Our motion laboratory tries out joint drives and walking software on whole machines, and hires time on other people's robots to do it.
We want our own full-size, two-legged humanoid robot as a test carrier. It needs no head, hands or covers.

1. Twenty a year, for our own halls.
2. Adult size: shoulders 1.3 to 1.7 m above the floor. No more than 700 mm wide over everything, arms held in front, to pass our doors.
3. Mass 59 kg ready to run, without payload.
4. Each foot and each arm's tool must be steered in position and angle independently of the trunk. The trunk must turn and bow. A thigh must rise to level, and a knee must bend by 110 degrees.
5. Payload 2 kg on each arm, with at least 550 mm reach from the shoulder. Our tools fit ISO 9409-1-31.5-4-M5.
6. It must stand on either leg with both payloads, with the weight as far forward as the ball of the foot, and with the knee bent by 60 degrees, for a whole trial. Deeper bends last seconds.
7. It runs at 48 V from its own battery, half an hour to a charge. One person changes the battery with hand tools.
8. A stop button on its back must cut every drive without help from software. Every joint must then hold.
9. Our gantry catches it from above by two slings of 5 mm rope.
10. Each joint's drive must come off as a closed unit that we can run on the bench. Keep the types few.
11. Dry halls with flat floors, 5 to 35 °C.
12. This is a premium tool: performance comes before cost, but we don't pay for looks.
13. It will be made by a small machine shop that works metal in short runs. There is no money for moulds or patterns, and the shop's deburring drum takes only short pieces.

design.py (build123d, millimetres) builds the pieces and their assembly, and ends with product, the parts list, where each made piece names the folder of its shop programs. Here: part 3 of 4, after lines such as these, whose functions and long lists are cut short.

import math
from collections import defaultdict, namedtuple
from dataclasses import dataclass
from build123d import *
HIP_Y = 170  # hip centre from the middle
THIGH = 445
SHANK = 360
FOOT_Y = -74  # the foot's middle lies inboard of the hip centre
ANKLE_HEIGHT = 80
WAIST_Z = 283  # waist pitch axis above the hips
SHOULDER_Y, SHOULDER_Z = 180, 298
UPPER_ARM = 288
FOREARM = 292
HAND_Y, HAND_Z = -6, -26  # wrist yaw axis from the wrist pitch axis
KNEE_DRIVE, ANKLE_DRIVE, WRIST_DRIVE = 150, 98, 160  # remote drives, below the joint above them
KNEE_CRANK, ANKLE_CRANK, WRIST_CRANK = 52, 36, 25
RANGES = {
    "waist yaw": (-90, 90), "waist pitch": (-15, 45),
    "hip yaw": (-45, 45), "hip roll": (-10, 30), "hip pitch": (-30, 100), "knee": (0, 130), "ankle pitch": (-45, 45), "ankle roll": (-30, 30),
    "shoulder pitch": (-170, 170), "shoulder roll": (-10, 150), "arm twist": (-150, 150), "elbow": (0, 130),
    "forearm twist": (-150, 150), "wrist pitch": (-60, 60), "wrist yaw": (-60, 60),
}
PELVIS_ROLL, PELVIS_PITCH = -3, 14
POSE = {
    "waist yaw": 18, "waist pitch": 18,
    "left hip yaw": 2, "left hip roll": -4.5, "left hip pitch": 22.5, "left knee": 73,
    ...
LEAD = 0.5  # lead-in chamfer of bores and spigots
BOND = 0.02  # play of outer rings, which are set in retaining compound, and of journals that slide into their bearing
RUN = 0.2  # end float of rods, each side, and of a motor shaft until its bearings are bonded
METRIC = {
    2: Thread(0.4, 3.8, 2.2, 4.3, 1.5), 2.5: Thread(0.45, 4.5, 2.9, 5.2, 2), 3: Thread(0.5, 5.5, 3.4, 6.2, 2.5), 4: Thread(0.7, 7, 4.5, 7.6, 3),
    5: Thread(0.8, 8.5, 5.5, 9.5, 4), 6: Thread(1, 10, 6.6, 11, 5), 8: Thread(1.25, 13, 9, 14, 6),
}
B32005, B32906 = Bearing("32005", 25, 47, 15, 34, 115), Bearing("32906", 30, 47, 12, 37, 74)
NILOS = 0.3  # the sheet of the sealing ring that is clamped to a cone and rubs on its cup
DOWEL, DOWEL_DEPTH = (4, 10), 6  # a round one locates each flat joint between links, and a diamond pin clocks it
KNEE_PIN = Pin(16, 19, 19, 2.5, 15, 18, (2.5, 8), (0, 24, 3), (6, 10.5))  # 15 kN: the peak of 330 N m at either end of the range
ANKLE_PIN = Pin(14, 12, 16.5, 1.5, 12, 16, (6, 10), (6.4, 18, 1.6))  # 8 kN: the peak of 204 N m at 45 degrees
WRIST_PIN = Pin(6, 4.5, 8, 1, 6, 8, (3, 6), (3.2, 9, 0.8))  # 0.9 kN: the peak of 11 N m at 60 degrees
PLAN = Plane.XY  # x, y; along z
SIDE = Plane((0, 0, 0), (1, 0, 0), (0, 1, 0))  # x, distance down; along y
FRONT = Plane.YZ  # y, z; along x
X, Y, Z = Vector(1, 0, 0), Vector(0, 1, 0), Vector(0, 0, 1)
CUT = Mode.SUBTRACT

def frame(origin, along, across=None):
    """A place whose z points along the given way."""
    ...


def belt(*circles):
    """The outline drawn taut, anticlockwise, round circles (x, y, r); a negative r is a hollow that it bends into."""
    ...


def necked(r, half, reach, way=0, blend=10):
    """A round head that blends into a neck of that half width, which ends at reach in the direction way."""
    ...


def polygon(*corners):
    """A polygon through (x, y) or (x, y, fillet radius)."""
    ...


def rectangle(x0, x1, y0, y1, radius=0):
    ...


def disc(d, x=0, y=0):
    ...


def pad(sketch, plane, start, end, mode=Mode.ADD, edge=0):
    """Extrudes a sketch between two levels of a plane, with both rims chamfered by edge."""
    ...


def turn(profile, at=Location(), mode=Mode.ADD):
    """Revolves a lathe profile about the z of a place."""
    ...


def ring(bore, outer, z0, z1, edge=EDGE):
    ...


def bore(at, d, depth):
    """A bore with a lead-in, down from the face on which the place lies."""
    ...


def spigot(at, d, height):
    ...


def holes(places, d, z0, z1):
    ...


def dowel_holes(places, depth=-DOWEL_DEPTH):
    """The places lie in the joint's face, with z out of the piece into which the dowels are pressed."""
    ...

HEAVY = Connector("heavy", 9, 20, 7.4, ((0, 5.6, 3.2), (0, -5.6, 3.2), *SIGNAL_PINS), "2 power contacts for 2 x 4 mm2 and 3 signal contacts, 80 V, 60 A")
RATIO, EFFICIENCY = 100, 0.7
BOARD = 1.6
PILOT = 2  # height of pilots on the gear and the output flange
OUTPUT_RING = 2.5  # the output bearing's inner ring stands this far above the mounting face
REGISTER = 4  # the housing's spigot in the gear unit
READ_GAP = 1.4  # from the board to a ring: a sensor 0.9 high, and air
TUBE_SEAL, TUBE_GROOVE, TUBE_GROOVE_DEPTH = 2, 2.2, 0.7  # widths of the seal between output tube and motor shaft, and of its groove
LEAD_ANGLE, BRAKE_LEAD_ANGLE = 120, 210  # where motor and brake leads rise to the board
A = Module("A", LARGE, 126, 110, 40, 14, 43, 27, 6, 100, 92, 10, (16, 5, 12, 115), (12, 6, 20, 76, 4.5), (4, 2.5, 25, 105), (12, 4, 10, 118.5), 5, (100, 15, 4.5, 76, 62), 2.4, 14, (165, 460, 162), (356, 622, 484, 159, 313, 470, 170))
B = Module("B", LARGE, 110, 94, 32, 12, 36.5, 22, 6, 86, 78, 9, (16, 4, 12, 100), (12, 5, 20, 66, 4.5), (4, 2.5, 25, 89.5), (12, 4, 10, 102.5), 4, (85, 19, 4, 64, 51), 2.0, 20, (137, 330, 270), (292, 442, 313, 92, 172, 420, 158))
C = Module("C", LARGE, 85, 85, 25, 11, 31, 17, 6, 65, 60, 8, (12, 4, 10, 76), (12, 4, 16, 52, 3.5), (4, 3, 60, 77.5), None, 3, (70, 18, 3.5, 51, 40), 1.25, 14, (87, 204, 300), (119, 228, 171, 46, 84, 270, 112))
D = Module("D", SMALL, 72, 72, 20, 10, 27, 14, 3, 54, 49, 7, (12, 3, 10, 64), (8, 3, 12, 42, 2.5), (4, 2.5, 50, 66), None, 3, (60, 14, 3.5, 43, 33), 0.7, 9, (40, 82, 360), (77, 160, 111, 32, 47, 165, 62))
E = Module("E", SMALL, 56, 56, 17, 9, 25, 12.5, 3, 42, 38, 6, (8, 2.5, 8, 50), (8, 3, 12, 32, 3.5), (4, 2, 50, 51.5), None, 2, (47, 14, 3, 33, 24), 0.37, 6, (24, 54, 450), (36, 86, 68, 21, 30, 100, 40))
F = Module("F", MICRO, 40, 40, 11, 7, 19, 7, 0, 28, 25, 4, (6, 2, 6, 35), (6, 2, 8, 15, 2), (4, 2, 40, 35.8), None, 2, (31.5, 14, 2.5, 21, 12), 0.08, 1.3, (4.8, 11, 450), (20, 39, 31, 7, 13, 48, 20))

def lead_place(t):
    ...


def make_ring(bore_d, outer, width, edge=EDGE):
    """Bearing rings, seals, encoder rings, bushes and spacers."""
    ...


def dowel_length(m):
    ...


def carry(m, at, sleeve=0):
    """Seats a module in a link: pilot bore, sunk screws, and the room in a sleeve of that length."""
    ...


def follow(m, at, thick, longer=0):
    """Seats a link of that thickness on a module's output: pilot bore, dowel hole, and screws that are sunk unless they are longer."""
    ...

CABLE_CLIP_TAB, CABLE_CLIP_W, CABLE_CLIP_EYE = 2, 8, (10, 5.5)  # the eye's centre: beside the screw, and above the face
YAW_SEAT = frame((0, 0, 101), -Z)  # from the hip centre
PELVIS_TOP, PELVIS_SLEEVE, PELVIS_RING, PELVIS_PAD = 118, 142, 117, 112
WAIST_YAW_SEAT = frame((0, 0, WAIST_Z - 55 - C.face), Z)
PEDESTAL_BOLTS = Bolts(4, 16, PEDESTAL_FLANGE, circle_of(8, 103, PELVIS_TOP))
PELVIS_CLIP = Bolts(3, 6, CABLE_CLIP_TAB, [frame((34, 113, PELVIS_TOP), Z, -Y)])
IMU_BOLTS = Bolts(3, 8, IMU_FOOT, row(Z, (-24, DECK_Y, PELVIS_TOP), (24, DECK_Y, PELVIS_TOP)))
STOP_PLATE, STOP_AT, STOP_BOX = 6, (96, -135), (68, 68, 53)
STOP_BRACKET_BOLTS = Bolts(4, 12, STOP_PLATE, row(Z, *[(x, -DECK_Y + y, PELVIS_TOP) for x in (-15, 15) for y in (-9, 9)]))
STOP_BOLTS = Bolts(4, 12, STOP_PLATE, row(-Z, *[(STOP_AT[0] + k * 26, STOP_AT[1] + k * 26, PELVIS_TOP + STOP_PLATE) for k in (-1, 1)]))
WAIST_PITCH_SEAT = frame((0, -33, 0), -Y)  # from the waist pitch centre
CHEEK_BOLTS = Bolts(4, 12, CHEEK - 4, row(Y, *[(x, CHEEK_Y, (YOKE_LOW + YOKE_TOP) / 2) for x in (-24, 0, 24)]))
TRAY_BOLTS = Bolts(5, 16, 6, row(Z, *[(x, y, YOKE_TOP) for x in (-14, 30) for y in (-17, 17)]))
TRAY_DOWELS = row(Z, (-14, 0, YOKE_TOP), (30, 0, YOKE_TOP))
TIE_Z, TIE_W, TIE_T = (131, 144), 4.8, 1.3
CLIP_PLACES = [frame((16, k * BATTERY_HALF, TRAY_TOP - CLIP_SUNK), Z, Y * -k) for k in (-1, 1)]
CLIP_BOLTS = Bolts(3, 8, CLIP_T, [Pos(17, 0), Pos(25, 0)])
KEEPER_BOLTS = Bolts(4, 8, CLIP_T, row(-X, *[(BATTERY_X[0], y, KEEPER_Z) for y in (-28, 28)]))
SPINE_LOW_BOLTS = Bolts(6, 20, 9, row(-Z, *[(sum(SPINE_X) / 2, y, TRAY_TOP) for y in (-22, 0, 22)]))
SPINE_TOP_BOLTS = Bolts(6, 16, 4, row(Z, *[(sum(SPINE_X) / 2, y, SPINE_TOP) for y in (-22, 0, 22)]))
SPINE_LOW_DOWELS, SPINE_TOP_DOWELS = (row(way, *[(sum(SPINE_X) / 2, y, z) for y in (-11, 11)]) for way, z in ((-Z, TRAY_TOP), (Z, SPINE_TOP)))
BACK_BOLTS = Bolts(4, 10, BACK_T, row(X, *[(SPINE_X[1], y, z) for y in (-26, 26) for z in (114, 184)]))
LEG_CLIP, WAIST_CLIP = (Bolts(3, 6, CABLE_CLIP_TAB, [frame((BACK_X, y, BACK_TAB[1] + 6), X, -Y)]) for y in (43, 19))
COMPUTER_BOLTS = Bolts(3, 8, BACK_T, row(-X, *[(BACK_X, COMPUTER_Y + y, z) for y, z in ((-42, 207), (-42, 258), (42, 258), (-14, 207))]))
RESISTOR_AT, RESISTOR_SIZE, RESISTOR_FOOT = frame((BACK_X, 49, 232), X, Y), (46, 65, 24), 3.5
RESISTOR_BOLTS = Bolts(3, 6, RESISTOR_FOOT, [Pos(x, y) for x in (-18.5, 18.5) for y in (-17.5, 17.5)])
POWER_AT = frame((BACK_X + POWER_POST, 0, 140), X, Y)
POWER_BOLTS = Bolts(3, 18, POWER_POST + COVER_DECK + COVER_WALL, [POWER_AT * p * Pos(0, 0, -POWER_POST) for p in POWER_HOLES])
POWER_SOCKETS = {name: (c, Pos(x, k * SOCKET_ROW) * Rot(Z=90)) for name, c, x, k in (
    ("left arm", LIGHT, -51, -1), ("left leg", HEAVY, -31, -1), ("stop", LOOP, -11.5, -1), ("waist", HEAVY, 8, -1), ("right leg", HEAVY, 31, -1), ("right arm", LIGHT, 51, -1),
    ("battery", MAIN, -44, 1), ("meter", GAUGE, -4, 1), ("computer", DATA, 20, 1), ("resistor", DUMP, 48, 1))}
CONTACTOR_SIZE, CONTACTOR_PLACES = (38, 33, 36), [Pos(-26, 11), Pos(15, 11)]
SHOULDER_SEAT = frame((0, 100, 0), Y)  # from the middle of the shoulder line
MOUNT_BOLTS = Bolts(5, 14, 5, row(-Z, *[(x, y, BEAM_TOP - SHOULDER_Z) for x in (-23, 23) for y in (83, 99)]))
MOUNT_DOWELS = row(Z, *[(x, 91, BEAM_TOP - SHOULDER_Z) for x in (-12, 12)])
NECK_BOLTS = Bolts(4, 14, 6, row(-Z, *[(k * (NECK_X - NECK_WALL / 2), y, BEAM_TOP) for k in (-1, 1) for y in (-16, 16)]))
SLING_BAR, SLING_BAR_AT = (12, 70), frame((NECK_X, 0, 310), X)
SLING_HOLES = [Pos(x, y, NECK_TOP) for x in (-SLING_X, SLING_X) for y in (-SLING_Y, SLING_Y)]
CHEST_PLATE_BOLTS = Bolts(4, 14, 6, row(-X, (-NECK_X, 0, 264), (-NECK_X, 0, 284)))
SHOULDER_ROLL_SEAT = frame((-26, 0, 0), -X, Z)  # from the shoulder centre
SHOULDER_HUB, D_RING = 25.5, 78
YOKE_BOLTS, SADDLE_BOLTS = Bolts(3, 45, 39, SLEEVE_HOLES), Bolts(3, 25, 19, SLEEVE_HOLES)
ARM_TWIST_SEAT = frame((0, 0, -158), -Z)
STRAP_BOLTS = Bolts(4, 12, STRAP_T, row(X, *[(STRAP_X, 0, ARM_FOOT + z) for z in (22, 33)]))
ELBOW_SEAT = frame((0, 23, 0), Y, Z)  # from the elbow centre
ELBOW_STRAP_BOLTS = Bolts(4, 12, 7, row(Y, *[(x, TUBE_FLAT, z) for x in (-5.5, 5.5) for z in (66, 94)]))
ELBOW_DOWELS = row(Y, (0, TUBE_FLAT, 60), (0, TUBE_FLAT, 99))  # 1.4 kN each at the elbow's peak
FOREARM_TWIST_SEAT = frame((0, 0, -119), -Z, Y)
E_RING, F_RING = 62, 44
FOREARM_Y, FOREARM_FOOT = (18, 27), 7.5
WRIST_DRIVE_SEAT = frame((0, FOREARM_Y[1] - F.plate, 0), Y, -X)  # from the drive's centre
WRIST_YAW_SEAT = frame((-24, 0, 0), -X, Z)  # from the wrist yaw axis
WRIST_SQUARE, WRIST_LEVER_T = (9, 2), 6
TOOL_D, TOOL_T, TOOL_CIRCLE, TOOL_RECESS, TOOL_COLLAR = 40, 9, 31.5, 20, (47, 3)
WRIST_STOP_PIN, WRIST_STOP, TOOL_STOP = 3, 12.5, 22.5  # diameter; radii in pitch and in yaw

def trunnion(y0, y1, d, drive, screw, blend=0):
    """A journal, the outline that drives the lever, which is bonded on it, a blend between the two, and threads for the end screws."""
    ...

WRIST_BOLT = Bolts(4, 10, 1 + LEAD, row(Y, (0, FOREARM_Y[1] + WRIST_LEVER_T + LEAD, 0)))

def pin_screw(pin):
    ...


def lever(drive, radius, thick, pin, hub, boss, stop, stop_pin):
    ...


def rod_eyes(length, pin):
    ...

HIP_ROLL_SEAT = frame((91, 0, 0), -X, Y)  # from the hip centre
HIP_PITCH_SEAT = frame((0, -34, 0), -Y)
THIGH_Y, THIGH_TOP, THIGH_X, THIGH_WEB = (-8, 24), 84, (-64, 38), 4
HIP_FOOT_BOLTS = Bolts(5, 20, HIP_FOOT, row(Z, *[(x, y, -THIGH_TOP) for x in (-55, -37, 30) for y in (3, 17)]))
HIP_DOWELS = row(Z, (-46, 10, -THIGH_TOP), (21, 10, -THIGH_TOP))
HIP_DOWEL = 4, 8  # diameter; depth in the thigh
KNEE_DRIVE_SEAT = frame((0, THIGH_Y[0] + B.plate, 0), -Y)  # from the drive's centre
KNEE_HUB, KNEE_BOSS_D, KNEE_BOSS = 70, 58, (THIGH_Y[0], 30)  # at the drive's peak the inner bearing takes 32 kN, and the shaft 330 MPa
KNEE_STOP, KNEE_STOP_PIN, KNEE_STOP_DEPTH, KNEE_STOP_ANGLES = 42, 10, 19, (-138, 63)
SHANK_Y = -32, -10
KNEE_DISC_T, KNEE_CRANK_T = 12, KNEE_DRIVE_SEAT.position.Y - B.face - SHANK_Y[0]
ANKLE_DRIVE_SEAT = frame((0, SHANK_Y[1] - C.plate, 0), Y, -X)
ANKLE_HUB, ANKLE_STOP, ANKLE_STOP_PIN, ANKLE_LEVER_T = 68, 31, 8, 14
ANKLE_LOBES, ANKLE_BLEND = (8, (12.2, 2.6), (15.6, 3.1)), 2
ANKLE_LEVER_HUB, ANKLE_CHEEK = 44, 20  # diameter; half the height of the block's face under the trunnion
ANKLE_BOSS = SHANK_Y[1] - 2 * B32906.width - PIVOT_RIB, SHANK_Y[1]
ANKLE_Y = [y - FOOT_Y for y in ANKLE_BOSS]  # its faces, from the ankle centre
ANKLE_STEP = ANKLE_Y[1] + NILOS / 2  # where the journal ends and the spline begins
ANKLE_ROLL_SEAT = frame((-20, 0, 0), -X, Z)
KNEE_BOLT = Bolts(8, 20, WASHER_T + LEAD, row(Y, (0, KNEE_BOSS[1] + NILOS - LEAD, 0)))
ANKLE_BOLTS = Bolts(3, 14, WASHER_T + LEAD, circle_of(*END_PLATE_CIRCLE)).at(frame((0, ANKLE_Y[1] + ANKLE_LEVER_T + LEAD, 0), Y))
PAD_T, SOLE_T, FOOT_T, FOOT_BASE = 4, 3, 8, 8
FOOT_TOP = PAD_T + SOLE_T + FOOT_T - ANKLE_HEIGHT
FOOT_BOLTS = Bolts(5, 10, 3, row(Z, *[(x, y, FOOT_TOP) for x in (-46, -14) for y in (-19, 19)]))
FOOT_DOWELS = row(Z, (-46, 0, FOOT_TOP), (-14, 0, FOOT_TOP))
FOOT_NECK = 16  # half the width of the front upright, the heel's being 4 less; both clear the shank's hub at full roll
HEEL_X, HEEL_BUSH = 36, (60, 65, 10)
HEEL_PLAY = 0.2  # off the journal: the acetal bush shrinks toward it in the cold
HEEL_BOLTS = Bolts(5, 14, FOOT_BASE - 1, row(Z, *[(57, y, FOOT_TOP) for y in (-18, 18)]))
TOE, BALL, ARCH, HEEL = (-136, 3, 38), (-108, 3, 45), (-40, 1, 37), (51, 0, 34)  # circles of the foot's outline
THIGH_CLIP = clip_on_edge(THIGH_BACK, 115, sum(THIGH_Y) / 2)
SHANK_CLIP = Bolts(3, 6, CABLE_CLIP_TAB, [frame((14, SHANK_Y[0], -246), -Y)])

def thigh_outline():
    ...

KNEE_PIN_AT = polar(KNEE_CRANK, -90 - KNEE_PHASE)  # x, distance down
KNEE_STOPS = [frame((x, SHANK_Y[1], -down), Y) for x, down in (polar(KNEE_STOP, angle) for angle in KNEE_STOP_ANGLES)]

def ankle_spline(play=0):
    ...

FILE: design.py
def make_ankle_lever():
    with BuildPart() as part:
        pad(disc(B32906.split - 1), PLAN, NILOS - 1, 0)  # clamps the sealing ring to the cone
        lever(ankle_spline, ANKLE_CRANK, ANKLE_LEVER_T, ANKLE_PIN, ANKLE_LEVER_HUB, 26, ANKLE_STOP, ANKLE_STOP_PIN)
        pad(disc(B32906.bore + RUN), PLAN, NILOS - 1, NILOS - 1 + ANKLE_BLEND, CUT)  # clears the spline's blend
    return part.part


def make_ankle_rod():
    length, eye, half, web = SHANK - ANKLE_DRIVE, 12.5, 6.5, 11
    edge = [(20, -half - 8, -8), (50, -half - 14, -14), (78, 0, web), (158, 0, web), (186, -half - 14, -14), (length - 20, -half - 8, -8)]
    with BuildPart() as rod:
        pad(belt((0, 0, eye), *edge, (length, 0, eye), *[(x, -y, r) for x, y, r in reversed(edge)]), PLAN, 0, ANKLE_PIN.long)
        holes([Pos(78 + 13 * k, y) for k in range(7) for y in (-4.5, 4.5)], 5.5, 0, ANKLE_PIN.long)
        rod_eyes(length, ANKLE_PIN)
    return rod.part


def make_ankle_block():
    seat, rear, side = ANKLE_ROLL_SEAT.position.X, ANKLE_CHEEK, ANKLE_Y[0] - 1
    journal, _, width = HEEL_BUSH
    with BuildPart() as block:
        pad(belt((0, 0, E_RING / 2), (side, -ANKLE_CHEEK, 0), (side, ANKLE_CHEEK, 0)), FRONT, seat - E.plate, rear)
        pad(disc(E_RING), FRONT, rear, HEEL_X - 1)
        spigot(frame((HEEL_X - 1, 0, 0), X), journal - HEEL_PLAY, width + 1 + LEAD)
        pad(disc(B32906.split - 1), SIDE, side, ANKLE_Y[0] - NILOS)  # clamps the sealing ring to the cone
        trunnion(ANKLE_Y[0] - NILOS, ANKLE_STEP, B32906.bore - BOND, ankle_spline, ANKLE_BOLTS, ANKLE_BLEND)
        carry(E, ANKLE_ROLL_SEAT, HEEL_X + width + LEAD - seat)
    return block.part


def upright(r, half, reach, base, blend=6.5):
    """A round head on a neck that is filleted to a base at that level."""
    side = [(half, -reach), (half, base, blend), (half + blend + 1, base), (half + blend + 1, base - 1)]
    return necked(r, half, reach, -90) + polygon(*[(-y, *rest) for y, *rest in side], *reversed(side))


def make_foot_bracket():
    rear, top, half = ANKLE_ROLL_SEAT.position.X - E.face, FOOT_TOP + FOOT_BASE, 26
    with BuildPart() as bracket:
        pad(rectangle(-54, -6, -half, half, 7), PLAN, FOOT_TOP, top)
        pad(upright(23, FOOT_NECK, 27, top), FRONT, rear - 10, rear)
        follow(E, ANKLE_ROLL_SEAT, 10)
        FOOT_BOLTS.clear(FOOT_BASE)
        dowel_holes(FOOT_DOWELS, FOOT_BASE)
    return bracket.part


def make_heel_bracket():
    (_, seat, width), top = HEEL_BUSH, FOOT_TOP + HEEL_BOLTS.grip
    with BuildPart() as bracket:
        pad(polygon((HEEL_X, -25), (74, -25, 8), (74, 25, 8), (HEEL_X, 25)), PLAN, FOOT_TOP, top)
        pad(upright(seat / 2 + 4, FOOT_NECK - 4, 44, top), FRONT, HEEL_X, HEEL_X + width)
        bore(frame((HEEL_X, 0, 0), -X), seat, width)
        HEEL_BOLTS.clear()
    return bracket.part


def foot_outline():
    """The right foot; turned over, it is the left."""
    return belt(TOE, BALL, (ARCH[0], ARCH[1] - ARCH[2] - 300, -300), HEEL, (ARCH[0], ARCH[1] + ARCH[2] + 60, -60), BALL)


def make_foot_plate():
    with BuildPart() as plate:
        pad(foot_outline(), PLAN, -FOOT_T / 2, FOOT_T / 2, edge=1)
        ankle = Pos(0, 0, FOOT_T / 2 - FOOT_TOP)
        for bolts in (FOOT_BOLTS, HEEL_BOLTS):
            bolts.at(ankle).tap(through=FOOT_T)
        dowel_holes([ankle * at for at in FOOT_DOWELS], -FOOT_T)
    return plate.part


def sole_outline(x0=-200, x1=200):
    return foot_outline() & rectangle(x0, x1, -60, 60)


def make_rubber(outline, thick):
    with BuildPart() as sheet:
        pad(outline, PLAN, -thick / 2, thick / 2)
    return sheet.part


def make_sole():
    return make_rubber(sole_outline(), SOLE_T)


def make_toe_pad():
    return make_rubber(sole_outline(x1=-70), PAD_T)


def make_heel_pad():
    return make_rubber(sole_outline(x0=0), PAD_T)


# ---------------------------------------------------------------- how the pieces stand and go together
PLACES, BODIES = defaultdict(list), defaultdict(list)
JOINS, JOINTS, COUPLES, LOOPS, DRIVES, TOOLS, CABLES, ORDER = ([] for _ in range(8))
UNITS, SHELLS = {}, {}  # for each axis: its module, carrying link and seat; the copies of its housing and cap


@dataclass
class Link:
    name: str
    at: Location
    side: int = 1  # -1: what is drawn for the right is mirrored to the left

    def vector(self, v):
        return Vector(v.X, self.side * v.Y, v.Z)

    def place(self, local=Location()):
        plane = Plane(local)
        return self.at * Location(Plane(self.vector(plane.origin), self.vector(plane.x_dir), self.vector(plane.z_dir)))

    def turned(self, axis):
        """The place of a piece that serves the left side when it is turned over about that axis."""
        return self.at * Location((0, 0, 0), axis, 0 if self.side > 0 else 180)

    def point(self, *p):
        return (self.at * Pos(self.vector(Vector(*p)))).position

    def way(self, v):
        return self.point(v) - self.at.position

    def child(self, name, offset, axis=Z, angle=0, side=None):
        link = Link(name, self.at, side or self.side)
        link.at = self.at * Location(link.vector(Vector(offset)), link.vector(axis) * link.side, angle)
        return link


def listed(v):
    return [round(c, 5) for c in v]


def put(name, link, place):
    PLACES[name].append(place)
    BODIES[link.name].append(copy := f"{name}-{len(PLACES[name])}")
    return copy


def step(steps, copies, way=None, travel=0, **more):
    steps.append({"put": [copies] if isinstance(copies, str) else copies, **({"from": listed(way), "travel": travel} if way else {}), **more})


def group(steps, name, inner, way=None, travel=0, **more):
    steps.append({"group": name, "steps": inner})
    step(steps, "@" + name, way, travel, **more)


def fit(steps, name, link, place, way=None, travel=30):
    step(steps, copy := put(name, link, place), way, travel)
    return copy


def join(a, b, how):
    JOINS.append([a, b, how])


def screws(steps, link, bolts, at=None, travel=None):
    places = [at * p if at else link.place(p) for p in bolts.places]
    copies = [put(f"Screw M{bolts.d}x{bolts.length}", link, p * Pos(0, 0, bolts.grip)) for p in places]
    step(steps, copies, Plane(places[0]).z_dir, travel or bolts.length + 30)


def dowels(steps, link, places, seat, size=DOWEL):
    """Presses a dowel and a diamond pin half their length into a piece, the lands across the line between them."""
    (d, length), out, line = size, Plane(places[0]).z_dir, places[1].position - places[0].position
    pins = [put(f"{kind} {d}x{length}", link, link.place(frame(at.position, out, line)) * Pos(0, 0, -length / 2)) for kind, at in zip(("Dowel", "Diamond pin"), places)]
    step(steps, pins, link.way(out), 20)
    JOINS.extend([pin, seat, "press"] for pin in pins)


def bearing(steps, b, place, fixed, seat, moving, way, travel=40):
    """Bonds a bearing into its seat, and gives its inner ring."""
    outer, inner = put(f"Bearing {b.code} outer ring", fixed, place), put(f"Bearing {b.code} inner ring", moving, place)
    step(steps, [outer, inner], way, travel)
    join(outer, seat, "glue")
    return inner


THREADED = "shoulder pitch", "arm twist", "forearm twist"  # the harness runs through their hollow shafts
# An end plug holds the resistor that ends the bus. The shins' drums face each other, so their wires leave to the rear and lie flat.
PLUGS = {"ankle roll": "End plug", "wrist yaw": "End plug", "waist yaw": "End plug heavy", "ankle pitch": "Angled plug"}
ARM_ASIDE = {"right hip pitch": "right shoulder roll", "left elbow": "left shoulder roll"}


def either_side(name):
    return name.removeprefix("left ").removeprefix("right ")


def hinge(name, parent, body, offset, axis, side=None, angle=None, limits=None):
    angle = POSE[name] if angle is None else angle
    low, high = limits or RANGES[either_side(name)]
    link = parent.child(body, offset, axis, angle, side)
    JOINTS.append({"name": name, "type": "hinge", "on": parent.name, "moves": body, "at": listed(link.at.position),
                   "axis": listed(link.way(axis) * link.side), "range": [round(low - angle, 2), round(high - angle, 2)]})
    if name in ARM_ASIDE:
        JOINTS[-1]["after"] = {ARM_ASIDE[name]: 30}
    return link


def module(name, m, host, seat, driven, output, turns=None, clock=0):
    """Builds the module of one axis as a group. Seat and output are the places of its housing and its output flange."""
    t, n, steps, seat = m.tail, m.name, [], seat * Rot(Z=clock)
    front, rotor = Plane(seat).z_dir, Link(f"{name} rotor", seat)
    level, backward = lambda z: seat * Pos(0, 0, z), lambda z: seat * Pos(0, 0, z) * Rot(X=180)
    housing = fit(steps, f"Housing {n}", host, seat)
    join(fit(steps, f"Shaft seal {t.name}", host, level(m.seal), front), housing, "press")
    step(steps, put(f"O-ring {n}", host, level(m.register - REGISTER / 2)), in_place="opened")
    front_ring = bearing(steps, t.bearing, level(m.wall), host, housing, rotor, -front)
    join(stator := fit(steps, f"Stator {n}", host, level(m.stack), -front, 40), housing, "glue")

    shaft = fit(inner := [], f"Motor shaft {n}", rotor, seat)
    join(magnets := fit(inner, f"Rotor {n}", rotor, level(m.stack), -front, 45), shaft, "glue")
    group(steps, f"{name} rotor", inner, -front, 60)
    plate = fit(inner := [], f"Rear housing {n}", host, seat)
    rear_ring = bearing(inner, t.bearing, level(m.rear + 1), host, plate, rotor, front)
    join(fit(inner, f"Lead sleeve {t.name}", host, level(m.rear) * lead_place(t), -front), plate, "press")
    group(steps, f"{name} rear housing", inner, -front, 30)
    gear = [put(f"Circular spline {n}", host, seat), put(f"Output bearing outer ring {n}", host, seat), put(f"Output bearing inner ring {n}", driven, output),
            put(f"Flexspline {n}", driven, output), put(f"Wave generator {n}", rotor, seat)]
    step(steps, gear, front, 30)
    JOINS.extend([ring, shaft, "glue"] for ring in (front_ring, rear_ring, gear[4]))
    if m.flange:
        screws(steps, host, m.flange_bolts(), seat, 70)
    if t.tail:
        brake = [put(f"Brake {t.name}", host, level(m.rear)), put(f"Brake disc {t.name}", rotor, level(m.rear))]
        step(steps, brake, -front, 30)
    else:
        step(steps, [put("Board spacer", host, seat * p) for p in m.board_bolts().places], -front, 20)
    join(fit(steps, f"Motor encoder ring {t.name}", rotor, backward(m.brake - LEAD), -front), shaft, "glue")

    flange = fit(inner := [], f"Output flange {n}", driven, output)
    if t.tail:
        join(tube := fit(inner, f"Output tube {n}", driven, output, -front), flange, "glue")
        step(inner, put(f"Tube seal {t.name}", driven, output * Pos(0, 0, m.groove - (TUBE_GROOVE + TUBE_SEAL) / 2)), in_place="opened")
    join(fit(inner, f"Dowel {m.dowel}x{dowel_length(m)}", driven, output * m.dowel_at() * Pos(0, 0, OUTPUT_RING - m.dowel), front), flange, "press")
    group(steps, f"{name} output", inner, front, 10 - m.end)
    board = fit(inner := [], f"Driver board {t.name}", host, backward(m.board + BOARD))
    join(socket := fit(inner, f"Socket {t.plug.name}", host, backward(m.board) * Pos(t.socket, 0), -front), board, "solder")
    group(steps, f"{name} board", inner, -front, 30)
    screws(steps, host, m.board_bolts(), seat)
    if t.tail:
        join(fit(steps, f"Output encoder ring {t.name}", driven, backward(m.board - READ_GAP), -front), tube, "glue")
    cap = fit(inner := [], f"Cap {n}", host, seat)
    if t.tail:
        bearing(inner, t.tail, level(m.end + 1), host, cap, driven, front)  # it slides off the tube with the cap
        join(fit(inner, f"Gap pad {t.name}", host, level(m.floor) * Rot(Z=LEAD_ANGLE), front), cap, "glue")
    group(steps, f"{name} cap", inner, -front, 40)
    screws(steps, host, m.tie_bolts(), seat)
    plug = PLUGS.get(either_side(name), f"Plug {t.plug.name}")
    join(fit(steps, plug, host, backward(m.plug) * Pos(t.socket, 0), -front), socket, "press")  # its contact springs and latch hold it
    if name.endswith(THREADED):
        for at in (output * Pos(0, 0, m.face + PILOT), output * Pos(0, 0, m.end) * Rot(X=180)):
            join(fit(steps, "Cable bush", driven, at, Plane(at).z_dir), tube, "press")

    joint = next(j for j in JOINTS if j["name"] == (turns or name))
    JOINTS.append({"name": rotor.name, "type": "hinge", "on": host.name, "moves": rotor.name, "at": listed(seat.position), "axis": joint["axis"]})
    COUPLES.append({"follows": rotor.name, "drive": joint["name"], "ratio": -RATIO if joint["on"] == host.name else RATIO, "between": [gear[4], gear[3]], "unit": True})
    DRIVES.append({"joint": joint["name"], "by": [stator, magnets], "rated": m.rating[0], "peak": m.rating[1], "speed": m.rating[2], "brake": bool(t.tail)})
    UNITS[name], SHELLS[name] = (m, host, seat), (housing, cap)
    return steps


def mount(steps, name, m, host, seat, driven, offset, turns=None, clock=0, travel=110):
    """Puts a module into its link from behind and screws it on. Offset is where the driven link's origin lies on the host."""
    at = host.place(seat)
    inner = module(name, m, host, at, driven, driven.place(Pos(-Vector(offset)) * seat), turns, clock * host.side)
    group(steps, f"{name} module", inner, -Plane(at).z_dir, travel)
    screws(steps, host, m.mount_bolts(), at, 25)


def attach(steps, name, link, place, m, seat, travel=40, longer=0):
    """Puts a piece on a module's output and screws it on."""
    at = link.place(seat)
    copy = fit(steps, name, link, place, Plane(at).z_dir, travel)
    screws(steps, link, m.output_bolts(longer), at)
    return copy


def crank_pin(steps, part, link, at, seat):
    """Presses a pin into its crank or lever, from behind."""
    join(fit(steps, f"{part} pin", link, at, -Plane(at).z_dir, 60), seat, "press")


def attach_crank(steps, part, link, m, seat, radius, height):
    at = link.place(seat)
    arm = fit(inner := [], f"{part} crank", link, at)
    crank_pin(inner, part, link, at * Pos(-radius, 0, m.face + height), arm)
    group(steps, link.name, inner, Plane(at).z_dir, 40)
    screws(steps, link, m.output_bolts(), at, 60)


def cable_clip(steps, link, screw):
    at = link.place(screw.places[0])
    fit(steps, "Cable clip", link, at, Plane(at).z_dir)
    screws(steps, link, screw)


def linkage(steps, name, part, pin, cranked, child, start, end, along, angle, limits):
    """The rod of a parallelogram, with its two bushes, washers and screws; start and end are the pins on the crank and on the driven link."""
    rod = hinge(f"{name} rod", cranked, f"{name} rod", start, -along, angle=angle, limits=limits)
    face = -Y if pin is KNEE_PIN else Y
    place, length = rod.place(frame(face * RUN, face, -Z)), (child.point(end) - rod.at.position).length
    bar = fit(inner := [], f"{part} rod", rod, place)
    for x in (0, length):
        join(fit(inner, f"{part} rod bush", rod, place * Pos(x, 0), rod.way(face)), bar, "press")
    group(steps, f"{name} rod", inner, rod.way(face), 25)
    for link, p in ((cranked, start), (child, end)):
        screw = pin_screw(pin).at(at := frame(p, face, Vector(-p.X, 0, -p.Z)))
        keeper = "Knee pin cap" if pin is KNEE_PIN else f"Washer M{screw.d}"
        fit(steps, keeper, link, link.place(at * Pos(0, 0, pin.long + 2 * RUN)), rod.way(face))
        screws(steps, link, screw)
    LOOPS.append({"between": [rod.name, child.name], "at": listed(child.point(end)), "axis": listed(rod.way(face))})


def pivot(steps, b, link, seat, moving, between, seal, down, y0, y1):
    """Two taper roller bearings, the ring between their cones, and a sealing ring on each side."""
    at = lambda y: link.place(frame((0, y, -down), Y))
    bearing(steps, b, at(y0), link, seat, moving, link.way(-Y))
    fit(steps, between, moving, at(y0 + b.width), link.way(Y))
    bearing(steps, b, at(y1 - b.width), link, seat, moving, link.way(Y))
    for y, way in ((y0 - NILOS, -Y), (y1, Y)):
        fit(steps, seal, moving, at(y), link.way(way))


def ankle_centre(pelvis, side, word, knee):
    link = pelvis.child("", (0, HIP_Y, 0), Z, POSE[f"{word} hip yaw"], side).child("", (0, 0, 0), X, POSE[f"{word} hip roll"])
    return link.child("", (0, 0, 0), Y, POSE[f"{word} hip pitch"]).child("", (0, 0, -THIGH), -Y, knee).point(0, FOOT_Y, -SHANK)


def stand():
    pelvis = Link("pelvis", Rot(X=PELVIS_ROLL) * Rot(Y=PELVIS_PITCH))
    pelvis.at = Pos(0, 0, ANKLE_HEIGHT - ankle_centre(pelvis, -1, "left", POSE["left knee"]).Z) * pelvis.at
    low, high = 45, 100
    while high - low > 1e-6:
        middle = (low + high) / 2
        low, high = (middle, high) if ankle_centre(pelvis, 1, "right", middle).Z < ANKLE_HEIGHT else (low, middle)
    POSE["right knee"] = low
    return pelvis

def build_leg(pelvis, side, word):
    name, origin = lambda part: f"{word} {part}", (0, 0, 0)
    hips = Link(pelvis.name, pelvis.at, side)
    yaw = hinge(name("hip yaw"), hips, name("yaw bracket"), (0, HIP_Y, 0), Z)
    roll = hinge(name("hip roll"), yaw, name("roll bracket"), origin, X)
    thigh = hinge(name("hip pitch"), roll, name("thigh"), origin, Y)
    shank = hinge(name("knee"), thigh, name("shank"), (0, 0, -THIGH), -Y)
    tilt = math.degrees(math.atan2(shank.way(X).Z, shank.way(Z).Z))
    POSE[name("ankle pitch")], POSE[name("ankle roll")] = tilt, -math.degrees(math.asin(shank.way(Y).Z))
    ankle = hinge(name("ankle pitch"), shank, name("ankle"), (0, FOOT_Y, -SHANK), Y)
    foot = hinge(name("ankle roll"), ankle, name("foot"), origin, X)
    knee_crank = hinge(name("knee drive"), thigh, name("knee crank"), (0, 0, -KNEE_DRIVE), -Y, angle=POSE[name("knee")], limits=RANGES["knee"])
    ankle_crank = hinge(name("ankle drive"), shank, name("ankle crank"), (0, 0, -ANKLE_DRIVE), Y, angle=tilt, limits=RANGES["ankle pitch"])

    mount(ORDER, name("hip yaw"), B, hips, Pos(0, HIP_Y) * YAW_SEAT, yaw, (0, HIP_Y, 0), clock=-90)
    cable_clip(ORDER, hips, PELVIS_CLIP)
    attach(ORDER, "Yaw bracket", yaw, yaw.at, B, YAW_SEAT, 130)
    mount(ORDER, name("hip roll"), B, yaw, HIP_ROLL_SEAT, roll, origin, clock=90)
    attach(ORDER, "Roll bracket", roll, roll.turned(X), B, HIP_ROLL_SEAT, 130)

    frame_copy = fit(leg := [], f"Thigh {word}", thigh, thigh.at)
    dowels(leg, thigh, HIP_DOWELS, frame_copy, (HIP_DOWEL[0], 14))
    fit(leg, f"Hip ring {word}", thigh, thigh.at, thigh.way(Z))
    screws(leg, thigh, HIP_FOOT_BOLTS)
    mount(leg, name("hip pitch"), A, thigh, HIP_PITCH_SEAT, roll, origin, clock=45)
    pin_way = Vector(KNEE_PIN_AT[0], 0, -KNEE_PIN_AT[1])
    crank_seat = frame(KNEE_DRIVE_SEAT.position, -Y, -pin_way)
    at = thigh.place(Pos(0, 0, -KNEE_DRIVE) * KNEE_DRIVE_SEAT)
    group(leg, name("knee module"), module(name("knee"), B, thigh, at, knee_crank, knee_crank.place(crank_seat), name("knee drive")), thigh.way(Y), 110)
    screws(leg, thigh, B.mount_bolts(), at)
    attach_crank(leg, "Knee", knee_crank, B, crank_seat, KNEE_CRANK, KNEE_CRANK_T)
    pivot(leg, B32005, thigh, frame_copy, shank, "Knee spacer", "Pivot seal", THIGH, *KNEE_BOSS)
    cable_clip(leg, thigh, THIGH_CLIP)

    bone = fit(lower := [], f"Shank {word}", shank, shank.at)
    pin_at = pin_way + Y * SHANK_Y[0]
    crank_pin(lower, "Knee", shank, shank.place(frame(pin_at, -Y, -pin_way)), bone)
    for at in KNEE_STOPS:
        join(fit(lower, "Stop pin 10x30", shank, shank.place(at) * Pos(0, 0, -KNEE_STOP_DEPTH), shank.way(Y)), bone, "press")
    cable_clip(lower, shank, SHANK_CLIP)
    mount(lower, name("ankle pitch"), C, shank, Pos(0, 0, -ANKLE_DRIVE) * ANKLE_DRIVE_SEAT, ankle_crank, (0, 0, -ANKLE_DRIVE), name("ankle drive"), 180)
    attach_crank(lower, "Ankle", ankle_crank, C, ANKLE_DRIVE_SEAT, ANKLE_CRANK, ANKLE_LEVER_T)
    pivot(lower, B32906, shank, bone, ankle, "Ankle spacer", "Ankle seal", SHANK, *ANKLE_BOSS)

    block = fit(shoe := [], "Ankle block", ankle, ankle.turned(X))
    mount(shoe, name("ankle roll"), E, ankle, ANKLE_ROLL_SEAT, foot, origin)
    flat = lambda z: foot.at * Pos(0, 0, z - ANKLE_HEIGHT) * Rot(X=0 if side > 0 else 180)
    plate = fit(inner := [], "Foot plate", foot, flat(PAD_T + SOLE_T + FOOT_T / 2))
    dowels(inner, foot, FOOT_DOWELS, plate)
    fit(inner, "Foot bracket", foot, foot.at, Z)
    screws(inner, foot, FOOT_BOLTS)
    join(sole := fit(inner, "Sole", foot, flat(PAD_T + SOLE_T / 2), -Z), plate, "glue")
    for part in ("Toe pad", "Heel pad"):
        join(fit(inner, part, foot, flat(PAD_T / 2), -Z), sole, "glue")
    group(shoe, name("sole"), inner, foot.way(-X), 150)
    screws(shoe, foot, E.output_bolts().at(ANKLE_ROLL_SEAT))
    heel = fit(inner := [], "Heel bracket", foot, foot.at)
    join(fit(inner, "Heel bush", foot, foot.place(frame((HEEL_X, 0, 0), X)), foot.way(-X)), heel, "press")
    group(shoe, name("heel"), inner, foot.way(X), 60)
    screws(shoe, foot, HEEL_BOLTS)
    group(lower, name("foot"), shoe, ankle.way(-Y), 110)
    arm = fit(inner := [], "Ankle lever", ankle, at := ankle.place(frame((0, ANKLE_Y[1] + 1, 0), Y, -X)))
    join(fit(inner, "Stop pin 8x22", ankle, at * Pos(ANKLE_STOP, 0, -8), ankle.way(Y)), arm, "press")
    crank_pin(inner, "Ankle", ankle, at * Pos(-ANKLE_CRANK, 0, ANKLE_LEVER_T), arm)
    group(lower, name("ankle lever"), inner, ankle.way(Y), 30)
    join(arm, block, "glue")
    fit(lower, "Ankle end plate", ankle, at * Pos(0, 0, ANKLE_LEVER_T), ankle.way(Y))
    screws(lower, ankle, ANKLE_BOLTS)
    face = SHANK_Y[1] + 1 + ANKLE_LEVER_T
    linkage(lower, name("ankle"), "Ankle", ANKLE_PIN, ankle_crank, ankle, Vector(ANKLE_CRANK, face, 0), Vector(ANKLE_CRANK, face - FOOT_Y, 0), Y, tilt, RANGES["ankle pitch"])

    group(leg, name("shank"), lower, shank.way(-Y), 130)
    fit(leg, "Knee shaft", shank, shank.place(frame(origin, Y)), shank.way(-Y), 80)
    fit(leg, "End washer", shank, shank.place(frame((0, KNEE_BOSS[1] + NILOS, 0), Y)), shank.way(Y))
    screws(leg, shank, KNEE_BOLT)
    linkage(leg, name("knee"), "Knee", KNEE_PIN, knee_crank, shank, pin_at, pin_at, -Y, POSE[name("knee")], RANGES["knee"])
    group(ORDER, name("leg"), leg, thigh.way(Y), 250)
    screws(ORDER, roll, A.output_bolts().at(HIP_PITCH_SEAT))
    return {link.name: link for link in (yaw, roll, thigh, shank, ankle, foot)}


def build_trunk(pelvis):
    up = pelvis.way(Z)
    waist = hinge("waist yaw", pelvis, "waist", (0, 0, WAIST_Z), Z)
    chest = hinge("waist pitch", waist, "chest", (0, 0, 0), -Y)
    fit(inner := [], "Waist pedestal", pelvis, pelvis.at)
    mount(inner, "waist yaw", C, pelvis, WAIST_YAW_SEAT, waist, (0, 0, WAIST_Z), travel=130)
    group(ORDER, "pedestal", inner, up, 40)
    screws(ORDER, pelvis, PEDESTAL_BOLTS, travel=120)
    fit(ORDER, "Inertial unit", pelvis, pelvis.at, up, 90)
    screws(ORDER, pelvis, IMU_BOLTS)
    fit(inner := [], "Stop bracket", pelvis, pelvis.at)
    button = pelvis.at * Pos(*STOP_AT, PELVIS_TOP + STOP_PLATE + STOP_BOX[2])
    step(inner, [put("Stop box", pelvis, pelvis.at), put("Stop box lid", pelvis, pelvis.at), put("Stop button", pelvis, button)], up, 20)
    screws(inner, pelvis, STOP_BOLTS)
    group(ORDER, "stop station", inner, up, 90)
    screws(ORDER, pelvis, STOP_BRACKET_BOLTS)

    attach(ORDER, "Waist bracket", waist, waist.at, C, Pos(0, 0, -WAIST_Z) * WAIST_YAW_SEAT)
    mount(ORDER, "waist pitch", C, waist, WAIST_PITCH_SEAT, chest, (0, 0, 0), clock=-30)
    dowels(ORDER, chest, TRAY_DOWELS, attach(ORDER, "Chest yoke", chest, chest.at, C, WAIST_PITCH_SEAT, 110))
    fit(ORDER, "Yoke cheek", chest, chest.at, chest.way(Y))
    screws(ORDER, chest, CHEEK_BOLTS)

    up = chest.way(Z)
    spine = fit(inner := [], "Spine", chest, chest.at)
    for places in (SPINE_LOW_DOWELS, SPINE_TOP_DOWELS):
        dowels(inner, chest, places, spine)
    tray = fit(inner, "Battery tray", chest, chest.at, -up)
    screws(inner, chest, SPINE_LOW_BOLTS)
    group(ORDER, "spine", inner, up, 30)
    screws(ORDER, chest, TRAY_BOLTS)
    for at in CLIP_PLACES:
        fit(ORDER, "Battery clip", chest, chest.at * at, up)
        screws(ORDER, chest, CLIP_BOLTS.at(at))
    join(fit(ORDER, "Battery pad", chest, chest.at, up), tray, "glue")
    return waist, chest


def fit_electrics(chest):
    back = chest.way(X)
    fit(inner := [], "Back plate", chest, chest.at)
    fit(inner, "Computer", chest, chest.at, back)
    screws(inner, chest, COMPUTER_BOLTS)
    fit(inner, "Brake resistor", chest, chest.at * RESISTOR_AT, back)
    screws(inner, chest, RESISTOR_BOLTS.at(RESISTOR_AT))
    for screw in (LEG_CLIP, WAIST_CLIP, WAIST_CLIP.mirrored(), LEG_CLIP.mirrored()):
        cable_clip(inner, chest, screw)
    group(ORDER, "computer", inner, back, 20)
    screws(ORDER, chest, BACK_BOLTS)
    step(ORDER, [put("Power board spacer", chest, chest.at * p) for p in POWER_BOLTS.places], back, 50)
    board, plugs, face = fit(inner := [], "Power board", chest, chest.at * POWER_AT), [], chest.at * POWER_AT * Pos(0, 0, BOARD)
    for c, at in POWER_SOCKETS.values():
        join(socket := fit(inner, f"Socket {c.name}", chest, face * at, back), board, "solder")
        plugs.append(put(f"Plug {c.name}", chest, face * at * Pos(0, 0, c.high)))
        join(plugs[-1], socket, "press")
    for at in CONTACTOR_PLACES:
        join(fit(inner, "Contactor", chest, face * at, back), board, "solder")
    group(ORDER, "power board", inner, back, 40)
    fit(ORDER, "Power cover", chest, chest.at * POWER_AT, back, 60)
    screws(ORDER, chest, POWER_BOLTS)
    step(ORDER, plugs, back, 50)


def fit_battery(chest):
    """It goes in last: with its ties undone and the two keepers off, it slides out to the front."""
    step(ORDER, pack := [put("Battery", chest, chest.at), put("Battery guard", chest, chest.at)], chest.way(-X), 130)
    step(ORDER, [put("Battery keeper", chest, chest.at * at) for at in KEEPER_BOLTS.places], chest.way(-X), 30)
    screws(ORDER, chest, KEEPER_BOLTS)
    step(ORDER, meter := [put("Battery meter", chest, chest.at), put("Battery meter display", chest, chest.at)], chest.way(-Y), 20)
    for z in TIE_Z:
        step(ORDER, tie := put("Battery tie", chest, chest.at * Pos(0, 0, z)), in_place="tied")
        JOINS.extend([tie, held, "tie"] for held in (*pack, meter[0]))


def build_shoulders(chest):
    plate = fit(beam := [], "Shoulder plate", chest, chest.at)
    neck = fit(inner := [], "Neck block", chest, chest.at)
    join(fit(inner, "Sling bar", chest, chest.at * SLING_BAR_AT * Pos(0, 0, -SLING_BAR[1]), chest.way(X), 80), neck, "press")
    for at in SLING_HOLES:
        join(fit(inner, "Cable bush", chest, chest.at * at, chest.way(Z)), neck, "press")
    group(beam, "neck", inner, chest.way(Z), 30)
    screws(beam, chest, NECK_BOLTS)
    fit(beam, "Chest plate", chest, chest.at, chest.way(-X))
    screws(beam, chest, CHEST_PLATE_BOLTS)
    shoulders = {}
    for side, word in ((-1, "left"), (1, "right")):
        line = Link(chest.name, chest.at * Pos(0, 0, SHOULDER_Z), side)
        shoulders[word] = hinge(f"{word} shoulder pitch", line, f"{word} shoulder", (0, SHOULDER_Y, 0), Y)
        fit(inner := [], "Shoulder mount", chest, line.turned(Z))
        mount(inner, f"{word} shoulder pitch", D, line, SHOULDER_SEAT, shoulders[word], (0, SHOULDER_Y, 0), clock=90)
        dowels(beam, line, MOUNT_DOWELS, plate)
        group(beam, f"{word} shoulder mount", inner, path=[listed(line.way(v)) for v in (Z * DOWEL_DEPTH, Y * 100)])
        screws(beam, line, MOUNT_BOLTS)
    group(ORDER, "shoulder beam", beam, chest.way(Z), 30)
    screws(ORDER, chest, SPINE_TOP_BOLTS)
    return shoulders


def sleeve(steps, name, host, seat, driven, offset, bolts, clock):
    """A twist module in its sleeve, screwed under the foot of a yoke or bracket."""
    fit(inner := [], "Arm sleeve", host, host.place(frame(seat.position, -Z)))
    mount(inner, name, E, host, seat, driven, offset, clock=clock)
    group(steps, f"{name} sleeve", inner, host.way(-Z), 30)
    screws(steps, host, bolts.at(frame(seat.position, -Z)))


def build_arm(shoulder, word):
    name, origin, twist = lambda part: f"{word} {part}", (0, 0, 0), (0, 0, -UPPER_ARM)
    yoke = hinge(name("shoulder roll"), shoulder, name("arm yoke"), origin, X)
    arm = hinge(name("arm twist"), yoke, name("upper arm"), twist, Z)
    elbow = hinge(name("elbow"), arm, name("elbow bracket"), origin, Y)
    forearm = hinge(name("forearm twist"), elbow, name("forearm"), origin, Z)
    wrist = hinge(name("wrist pitch"), forearm, name("wrist"), (0, 0, -FOREARM), Y)
    hand = hinge(name("wrist yaw"), wrist, name("tool flange"), (0, HAND_Y, HAND_Z), X)
    cranked = hinge(name("wrist drive"), forearm, name("wrist crank"), (0, 0, -WRIST_DRIVE), Y, angle=POSE[name("wrist pitch")], limits=RANGES["wrist pitch"])

    attach(ORDER, "Shoulder bracket", shoulder, shoulder.turned(X), D, Pos(0, -SHOULDER_Y) * SHOULDER_SEAT, longer=SHOULDER_HUB - D.output[4])
    at = shoulder.place(SHOULDER_ROLL_SEAT)
    group(ORDER, name("shoulder roll module"), module(name("shoulder roll"), D, shoulder, at, yoke, yoke.place(SHOULDER_ROLL_SEAT), clock=-90 * shoulder.side), shoulder.way(X), 100)
    screws(ORDER, shoulder, D.mount_bolts(), at)
    fit(inner := [], "Arm yoke", yoke, yoke.at)
    sleeve(inner, name("arm twist"), yoke, ARM_TWIST_SEAT, arm, twist, YOKE_BOLTS, 0)
    group(ORDER, name("arm yoke"), inner, yoke.way(-X), 120)
    screws(ORDER, yoke, D.output_bolts().at(SHOULDER_ROLL_SEAT))
    fit(ORDER, "Arm strap", yoke, yoke.at, yoke.way(X))
    screws(ORDER, yoke, STRAP_BOLTS)
    at = arm.place(Pos(0, 0, UPPER_ARM) * ARM_TWIST_SEAT)
    dowels(inner := [], arm, ELBOW_DOWELS, fit(inner, "Arm tube", arm, arm.at))
    group(ORDER, name("arm tube"), inner, arm.way(-Z), 30)
    screws(ORDER, arm, E.output_bolts(), at, 110)

    fit(lower := [], "Elbow bracket", elbow, elbow.turned(Z))
    sleeve(lower, name("forearm twist"), elbow, FOREARM_TWIST_SEAT, forearm, origin, SADDLE_BOLTS, 180)
    mount(lower, name("elbow"), E, elbow, ELBOW_SEAT, arm, origin, clock=180)
    attach(lower, "Elbow strap", arm, arm.turned(Z), E, ELBOW_SEAT)
    bone = attach(lower, "Forearm", forearm, forearm.turned(Z), E, FOREARM_TWIST_SEAT, longer=FOREARM_FOOT - E.output[4])
    mount(lower, name("wrist pitch"), F, forearm, Pos(0, 0, -WRIST_DRIVE) * WRIST_DRIVE_SEAT, cranked, (0, 0, -WRIST_DRIVE), name("wrist drive"), 120, 80)
    attach_crank(lower, "Wrist", cranked, F, WRIST_DRIVE_SEAT, WRIST_CRANK, WRIST_LEVER_T)
    for y, out in zip(FOREARM_Y, (-Y, Y)):
        join(fit(lower, "Wrist bush", forearm, forearm.place(frame((0, y, -FOREARM), out)), forearm.way(out)), bone, "press")
    bracket = fit(inner := [], f"Wrist bracket {word}", wrist, wrist.at)
    at = wrist.place(Pos(0, HAND_Y, HAND_Z) * WRIST_YAW_SEAT)
    join(fit(inner, "Stop pin 3x8", wrist, at * Pos(TOOL_STOP, 0), wrist.way(-X)), bracket, "press")
    mount(inner, name("wrist yaw"), F, wrist, Pos(0, HAND_Y, HAND_Z) * WRIST_YAW_SEAT, hand, (0, HAND_Y, HAND_Z), travel=80)
    flange = attach(inner, "Tool flange", hand, hand.place(WRIST_YAW_SEAT), F, WRIST_YAW_SEAT)
    group(lower, name("wrist"), inner, wrist.way(-Y), 80)
    bar = fit(inner := [], "Wrist lever", wrist, at := wrist.place(frame((0, FOREARM_Y[1] + 1, 0), Y, -X)))
    join(fit(inner, "Stop pin 3x10", wrist, at * Pos(WRIST_STOP, 0, -4), wrist.way(Y)), bar, "press")
    crank_pin(inner, "Wrist", wrist, at * Pos(-WRIST_CRANK, 0, WRIST_LEVER_T), bar)
    group(lower, name("wrist lever"), inner, wrist.way(Y), 30)
    join(bar, bracket, "glue")
    fit(lower, f"Washer M{WRIST_BOLT.d}", wrist, at * Pos(0, 0, WRIST_LEVER_T), wrist.way(Y))
    screws(lower, wrist, WRIST_BOLT)
    pin_at = Vector(WRIST_CRANK, FOREARM_Y[1] + 1 + WRIST_LEVER_T, 0)
    linkage(lower, name("wrist"), "Wrist", WRIST_PIN, cranked, wrist, pin_at, pin_at, Y, POSE[name("wrist pitch")], RANGES["wrist pitch"])
    group(ORDER, name("forearm"), lower, arm.way(Y), 110)
    screws(ORDER, arm, ELBOW_STRAP_BOLTS)
    TOOLS.append({"on": flange, "at": listed(hand.point(WRIST_YAW_SEAT.position.X - F.face - TOOL_T, 0, 0)), "payload_kg": 2})
    return {link.name: link for link in (shoulder, yoke, arm, elbow, forearm, wrist)}


def build_robot():
    pelvis = stand()
    fit(ORDER, "Pelvis", pelvis, pelvis.at)
    links = {"pelvis": pelvis, **build_leg(pelvis, -1, "left"), **build_leg(pelvis, 1, "right")}
    links["waist"], links["chest"] = build_trunk(pelvis)
    for word, shoulder in build_shoulders(links["chest"]).items():
        links |= build_arm(shoulder, word)
    fit_electrics(links["chest"])
    fit_battery(links["chest"])
    return links


# ---------------------------------------------------------------- harness
RED, BLACK, AMBER, ORANGE, WHITE = "#b3201a rubber", "black rubber", "#d98a1e rubber", "#e2571c rubber", "white rubber"
BATTERY_WIRE, HIP_WIRE, LEG_WIRE = 5.6, 3.8, 3.2  # over 10, 4 and 2.5 mm2 in silicone
ARM_WIRE, STOP_WIRE, BUS_WIRE = 2.6, 1.2, 1.4  # over 2.5 and 0.35 mm2 in thin FEP, and a twisted CAN pair
STOP_CABLE, DATA_CABLE, IMU_CABLE = 4.5, 6, 3  # four cores; the computer's supply, five buses and seven signals; three screened pairs
BUNDLE = 0.58  # the wires of a branch lie round its way, at this share of a power wire's diameter
COUPLER_D, COUPLER_L, COUPLER_BORE = 15, 26, 9
TAPE, TAPE_W = 0.4, 12
TAPE_STRIP = 28, -100  # a strip of it across the knee drum's cap: its distance from the axis, and its angle from the plug
TAPE_PATCH = 280  # and one across the front of the right thigh, this far below the hip
SHIN_WIRES = 46, HEAVY.l / 4  # where the two bundles lie on a shin's drum: behind its axis, and above and below it
TAPED = "hip roll", "hip pitch", "knee", "ankle pitch", "shoulder pitch", "shoulder roll", "wrist yaw"
COUPLER = True  # marks the point of a way at which an inline coupler hangs


def clipped(link, screw, aside=0):
    """The point of a way that lies in a cable clip, and the clip's axis."""
    at = screw.places[0]
    return link, *(at * Pos(CABLE_CLIP_EYE[0] + aside, 0, CABLE_CLIP_EYE[1])).position, Plane(at).y_dir


def taped(above):
    """The way from a shin's angled plug over the rim of its drum, and along that under the tape."""
    seat, (x, apart) = ANKLE_DRIVE_SEAT.position.Y, SHIN_WIRES
    cap, z = seat + C.cap, above * apart - ANKLE_DRIVE
    return [("shank", x + 5, cap + 6, z), ("shank", x, seat + C.mouth + 1 + TAPE_W / 2, z, Y)]


# The way to each module's plug from the one before it, as (link, x, y, z) for the right side.
# Across the waist it hangs in a loop between two clips, long enough for the whole range of yaw and pitch.
# From hip roll to hip pitch it bows outward, with slack for the leg swung fully back and out.
# At the knee it crosses to the inner side high on the thigh, where the bending shank can't shear it.
LEG_WAYS = {
    "hip yaw": [("chest", 117, 31, 85), ("chest", 112, 32, 68), ("chest", 92, 32, 55), clipped("chest", LEG_CLIP), ("chest", 106, 38, -4), ("waist", 152, 44, 6), ("pelvis", 178, 66, 240),
                ("pelvis", 150, 66, 186), ("pelvis", 92, 78, 170), ("pelvis", 66, 97, 138), clipped("pelvis", PELVIS_CLIP), ("pelvis", 12, 103, 144), ("pelvis", 4, 108, 214), ("pelvis", 0, 126, 230)],
    "hip roll": [("pelvis", -4, 157, 236), ("pelvis", 18, 164, 247), ("pelvis", 18, 212, 218), ("pelvis", 44, 234, 172), ("pelvis", 66, 236, 96), ("yaw bracket", 122, 66, 44), ("yaw bracket", 192, 44, 14), ("yaw bracket", 212, 14, -14)],
    "hip pitch": [("yaw bracket", 211, 19, -43), ("yaw bracket", 190, 66, -60), ("roll bracket", 122, 110, -40), ("thigh", 50, 104, 10)],
    "knee": [("thigh", 3, 91, 7), ("thigh", -43, 81, -11), ("thigh", -65, 55, -45), ("thigh", -48, 67, -67, COUPLER), ("thigh", -14, 101, -82, COUPLER), ("thigh", 3, 123, -106), ("thigh", 18, 120, -138)],
    "ankle pitch": [("thigh", 38, 119, -168), ("thigh", 62, 79, -195), ("thigh", 54, 16, -223), clipped("thigh", THIGH_CLIP), ("thigh", 26, -12, -336),
                    ("thigh", 14, -66, -412), ("shank", -8, -76, -6), ("shank", 17, -52, -36), ("shank", 39, -40, -61), ("shank", 46, -50, -90), *reversed(taped(1))],
    "ankle roll": [*taped(-1), ("shank", 46, -49, -107), ("shank", 40, -39, -140), ("shank", 27, -38, -200), clipped("shank", SHANK_CLIP), ("shank", 36, -52, -284), ("ankle", 62, 4, 68, COUPLER), ("ankle", 82, 0, 32)],
}
ARM_WAYS = {
    "shoulder pitch": [("chest", 115, 66, 97), ("chest", 106, 83, 115), ("chest", 88, 80, 186), ("chest", 62, 72, 218), ("chest", 30, 24, 222), ("chest", 7, 8, 236), ("chest", 4, 3, 266)],
    "shoulder roll": [("chest", 0, 9, 289), ("chest", 0, 23, SHOULDER_Z, Y), ("shoulder", 0, -70, 0, Y), ("shoulder", 3, -47, -1), ("shoulder", 15, -40, 5),
                      ("shoulder", 51, -46, -2), ("shoulder", 69, -29, 0)],
    "arm twist": [("shoulder", 73, -26, -17), ("arm yoke", 46, -47, -68), ("arm yoke", 20, -48, -120, COUPLER), ("arm yoke", -9, -52, -143), ("arm yoke", -18, -51, -105),
                  ("arm yoke", 8, -40, -62), ("arm yoke", 12, -14, -58)],
    "elbow": [("arm yoke", 9, 0, -70), ("arm yoke", 0, 0, -84, Z), ("upper arm", 0, 0, 118, Z), ("upper arm", -2, -4, 62), ("upper arm", -7, -26, 40),
              ("elbow bracket", -19, -62, 28), ("elbow bracket", -14, -76, -3)],
    "forearm twist": [("elbow bracket", 13, -73, -25), ("elbow bracket", 27, -59, -50, COUPLER), ("elbow bracket", 19, -43, -83), ("elbow bracket", -10, -51, -57),
                      ("elbow bracket", -4, -46, -42), ("elbow bracket", -1, -25, -31)],
    "wrist pitch": [("elbow bracket", 0, -9, -31), ("elbow bracket", 0, 0, -46, Z), ("forearm", 0, 0, -125, Z), ("forearm", 6, 0, -138), ("forearm", 26, -3, -136),
                    ("forearm", 34, -33, -139), ("forearm", 18, -56, -149)],
    "wrist yaw": [("forearm", 9, -57, -169), ("forearm", 22, -28, -186), ("forearm", 46, -10, -214, COUPLER), ("wrist", 72, -8, 20), ("wrist", 68, -6, -16)],
}
WAIST_WAYS = {
    "waist pitch": [("chest", 117, 9, 84), ("chest", 113, 9, 67), ("chest", 91, 9, 55), clipped("chest", WAIST_CLIP), ("chest", 80, 22, -2), ("waist", 67, 63, 0), ("waist", 40, 78, -8)],
    "waist yaw": [("waist", 32, 80, -30), ("waist", 74, 56, -56), ("pelvis", 126, 24, 200), ("pelvis", 116, 6, 146), ("pelvis", 74, 0, 88), ("pelvis", 44, 0, 74), ("pelvis", 29, 0, 98)],
}
SLING = 165  # height of the slings above the neck
SERVICE_PLUGS = (200, -150, -195), (218, -150, -305)  # on a bus of their own, for a service computer; they hang behind the left hip


def make_cable_clip():
    reach, high = CABLE_CLIP_EYE
    with BuildPart() as clip:
        pad(disc(2 * high, reach, -high) + rectangle(-4, reach, -CABLE_CLIP_TAB, 0), SIDE, -CABLE_CLIP_W / 2, CABLE_CLIP_W / 2)
        pad(disc(2 * high - 2, reach, -high), SIDE, -CABLE_CLIP_W / 2, CABLE_CLIP_W / 2, CUT)
        holes([Location()], METRIC[3].clear, 0, CABLE_CLIP_TAB)
    return clip.part


def make_coupler():
    with BuildPart() as coupler:
        turn(ring(COUPLER_BORE, COUPLER_D, -COUPLER_L / 2, COUPLER_L / 2, 1))
    return coupler.part


def make_service_plug():
    with BuildPart() as plug:
        pad(rectangle(-7, 7, -15, 15, 1), PLAN, -18, 0)
        holes([Pos(0, y) for y in (-10, 0, 10)], 3, 0, -6)
    return plug.part


def make_tape(m):
    return make_ring(m.body, m.body + 2 * TAPE, TAPE_W, 0.1)


def make_shin_tape():
    """It is wound over the two bundles on the drum."""
    (x, apart), bundle = SHIN_WIRES, (BUNDLE + 0.5) * LEG_WIRE + RUN
    under = (0, 0, C.body / 2), (x, -apart, bundle), (x, apart, bundle)
    with BuildPart() as tape:
        pad(belt(*[(x, y, r + TAPE) for x, y, r in under]), PLAN, 0, TAPE_W)
        pad(belt(*under), PLAN, 0, TAPE_W, CUT)
    return tape.part


def make_tape_strip():
    with BuildPart() as strip:
        pad(disc(B.body - 2 * LEAD) & rectangle(TAPE_STRIP[0] - TAPE_W / 2, TAPE_STRIP[0] + TAPE_W / 2, -B.body, B.body), PLAN, -TAPE, 0)
    return strip.part


def make_tape_patch():
    outline, (inner, outer) = thigh_outline(), THIGH_Y
    with BuildPart() as patch:
        pad((Pos(-TAPE, 0) * outline - outline) & rectangle(THIGH_X[0], 0, TAPE_PATCH - TAPE_W / 2, TAPE_PATCH + TAPE_W / 2), SIDE, inner + 1, outer - 1)
    return patch.part


def wire(d, finish, *stations):
    """A cable through (body, point, direction)."""
    CABLES.append({"d": d, "finish": finish, "through": [[body, listed(point), listed(way.normalized())] for body, point, way in stations]})


def stations_of(start, way, end):
    """Body, point and direction along a way from one terminal to another; a terminal is a body, a place whose z points out of it, and half the pitch of its poles."""
    first, last = Plane(start[1]), Plane(end[1])
    points = [first.origin, *[link.point(*at[:3]) for link, *at in way], last.origin]
    stations = [(start[0], first.origin, first.z_dir)]
    for (link, *at), before, here, after in zip(way, points, points[1:], points[2:]):
        along = ((here - before).normalized() + (after - here).normalized()).normalized()
        if not at[3:]:
            straight = (0,)
        elif at[3] is COUPLER:
            step(ORDER, put("Inline coupler", link, Location(Plane(here, z_dir=along))), in_place="threaded")
            straight = -COUPLER_L / 2, COUPLER_L / 2
        else:
            along, straight = link.way(at[3]) * math.copysign(1, link.way(at[3]).dot(along)), (-CABLE_CLIP_W / 2, CABLE_CLIP_W / 2)
        stations += [(link.name, here + along * run, along) for run in straight]
    return [*stations, (end[0], last.origin, -last.z_dir)]


def harness(start, way, end, d, bus=True):
    """The red and black wires, the bus pair and the stop line. In a plug, the wire that comes and the one that goes on lie side by side."""
    first, last, stations = Plane(start[1]), Plane(end[1]), stations_of(start, way, end)
    sides = [first.y_dir]
    for _, _, along in stations[1:]:
        sides.append((sides[-1] - along * sides[-1].dot(along)).normalized())
    twist = math.atan2(sides[-1].cross(last.y_dir).dot(-last.z_dir), sides[-1].dot(last.y_dir))
    for size, finish, pole, angle in [(d, RED, 1, 0), (d, BLACK, -1, 4.2), (BUS_WIRE, AMBER, 0.22, 1.65), (STOP_WIRE, ORANGE, -0.22, 2.55)][:4 if bus else 2]:
        run = []
        for k, ((body, point, along), side) in enumerate(zip(stations, sides)):
            turned = angle + twist * k / (len(stations) - 1)
            run.append((body, point + (side * math.cos(turned) + along.cross(side) * math.sin(turned)) * BUNDLE * d, along))
        run[0] = start[0], first.origin + first.y_dir * pole * start[2] + first.x_dir * size / 2, first.z_dir
        run[-1] = end[0], last.origin + last.y_dir * pole * end[2] - last.x_dir * size / 2, -last.z_dir
        wire(size, finish, *run)
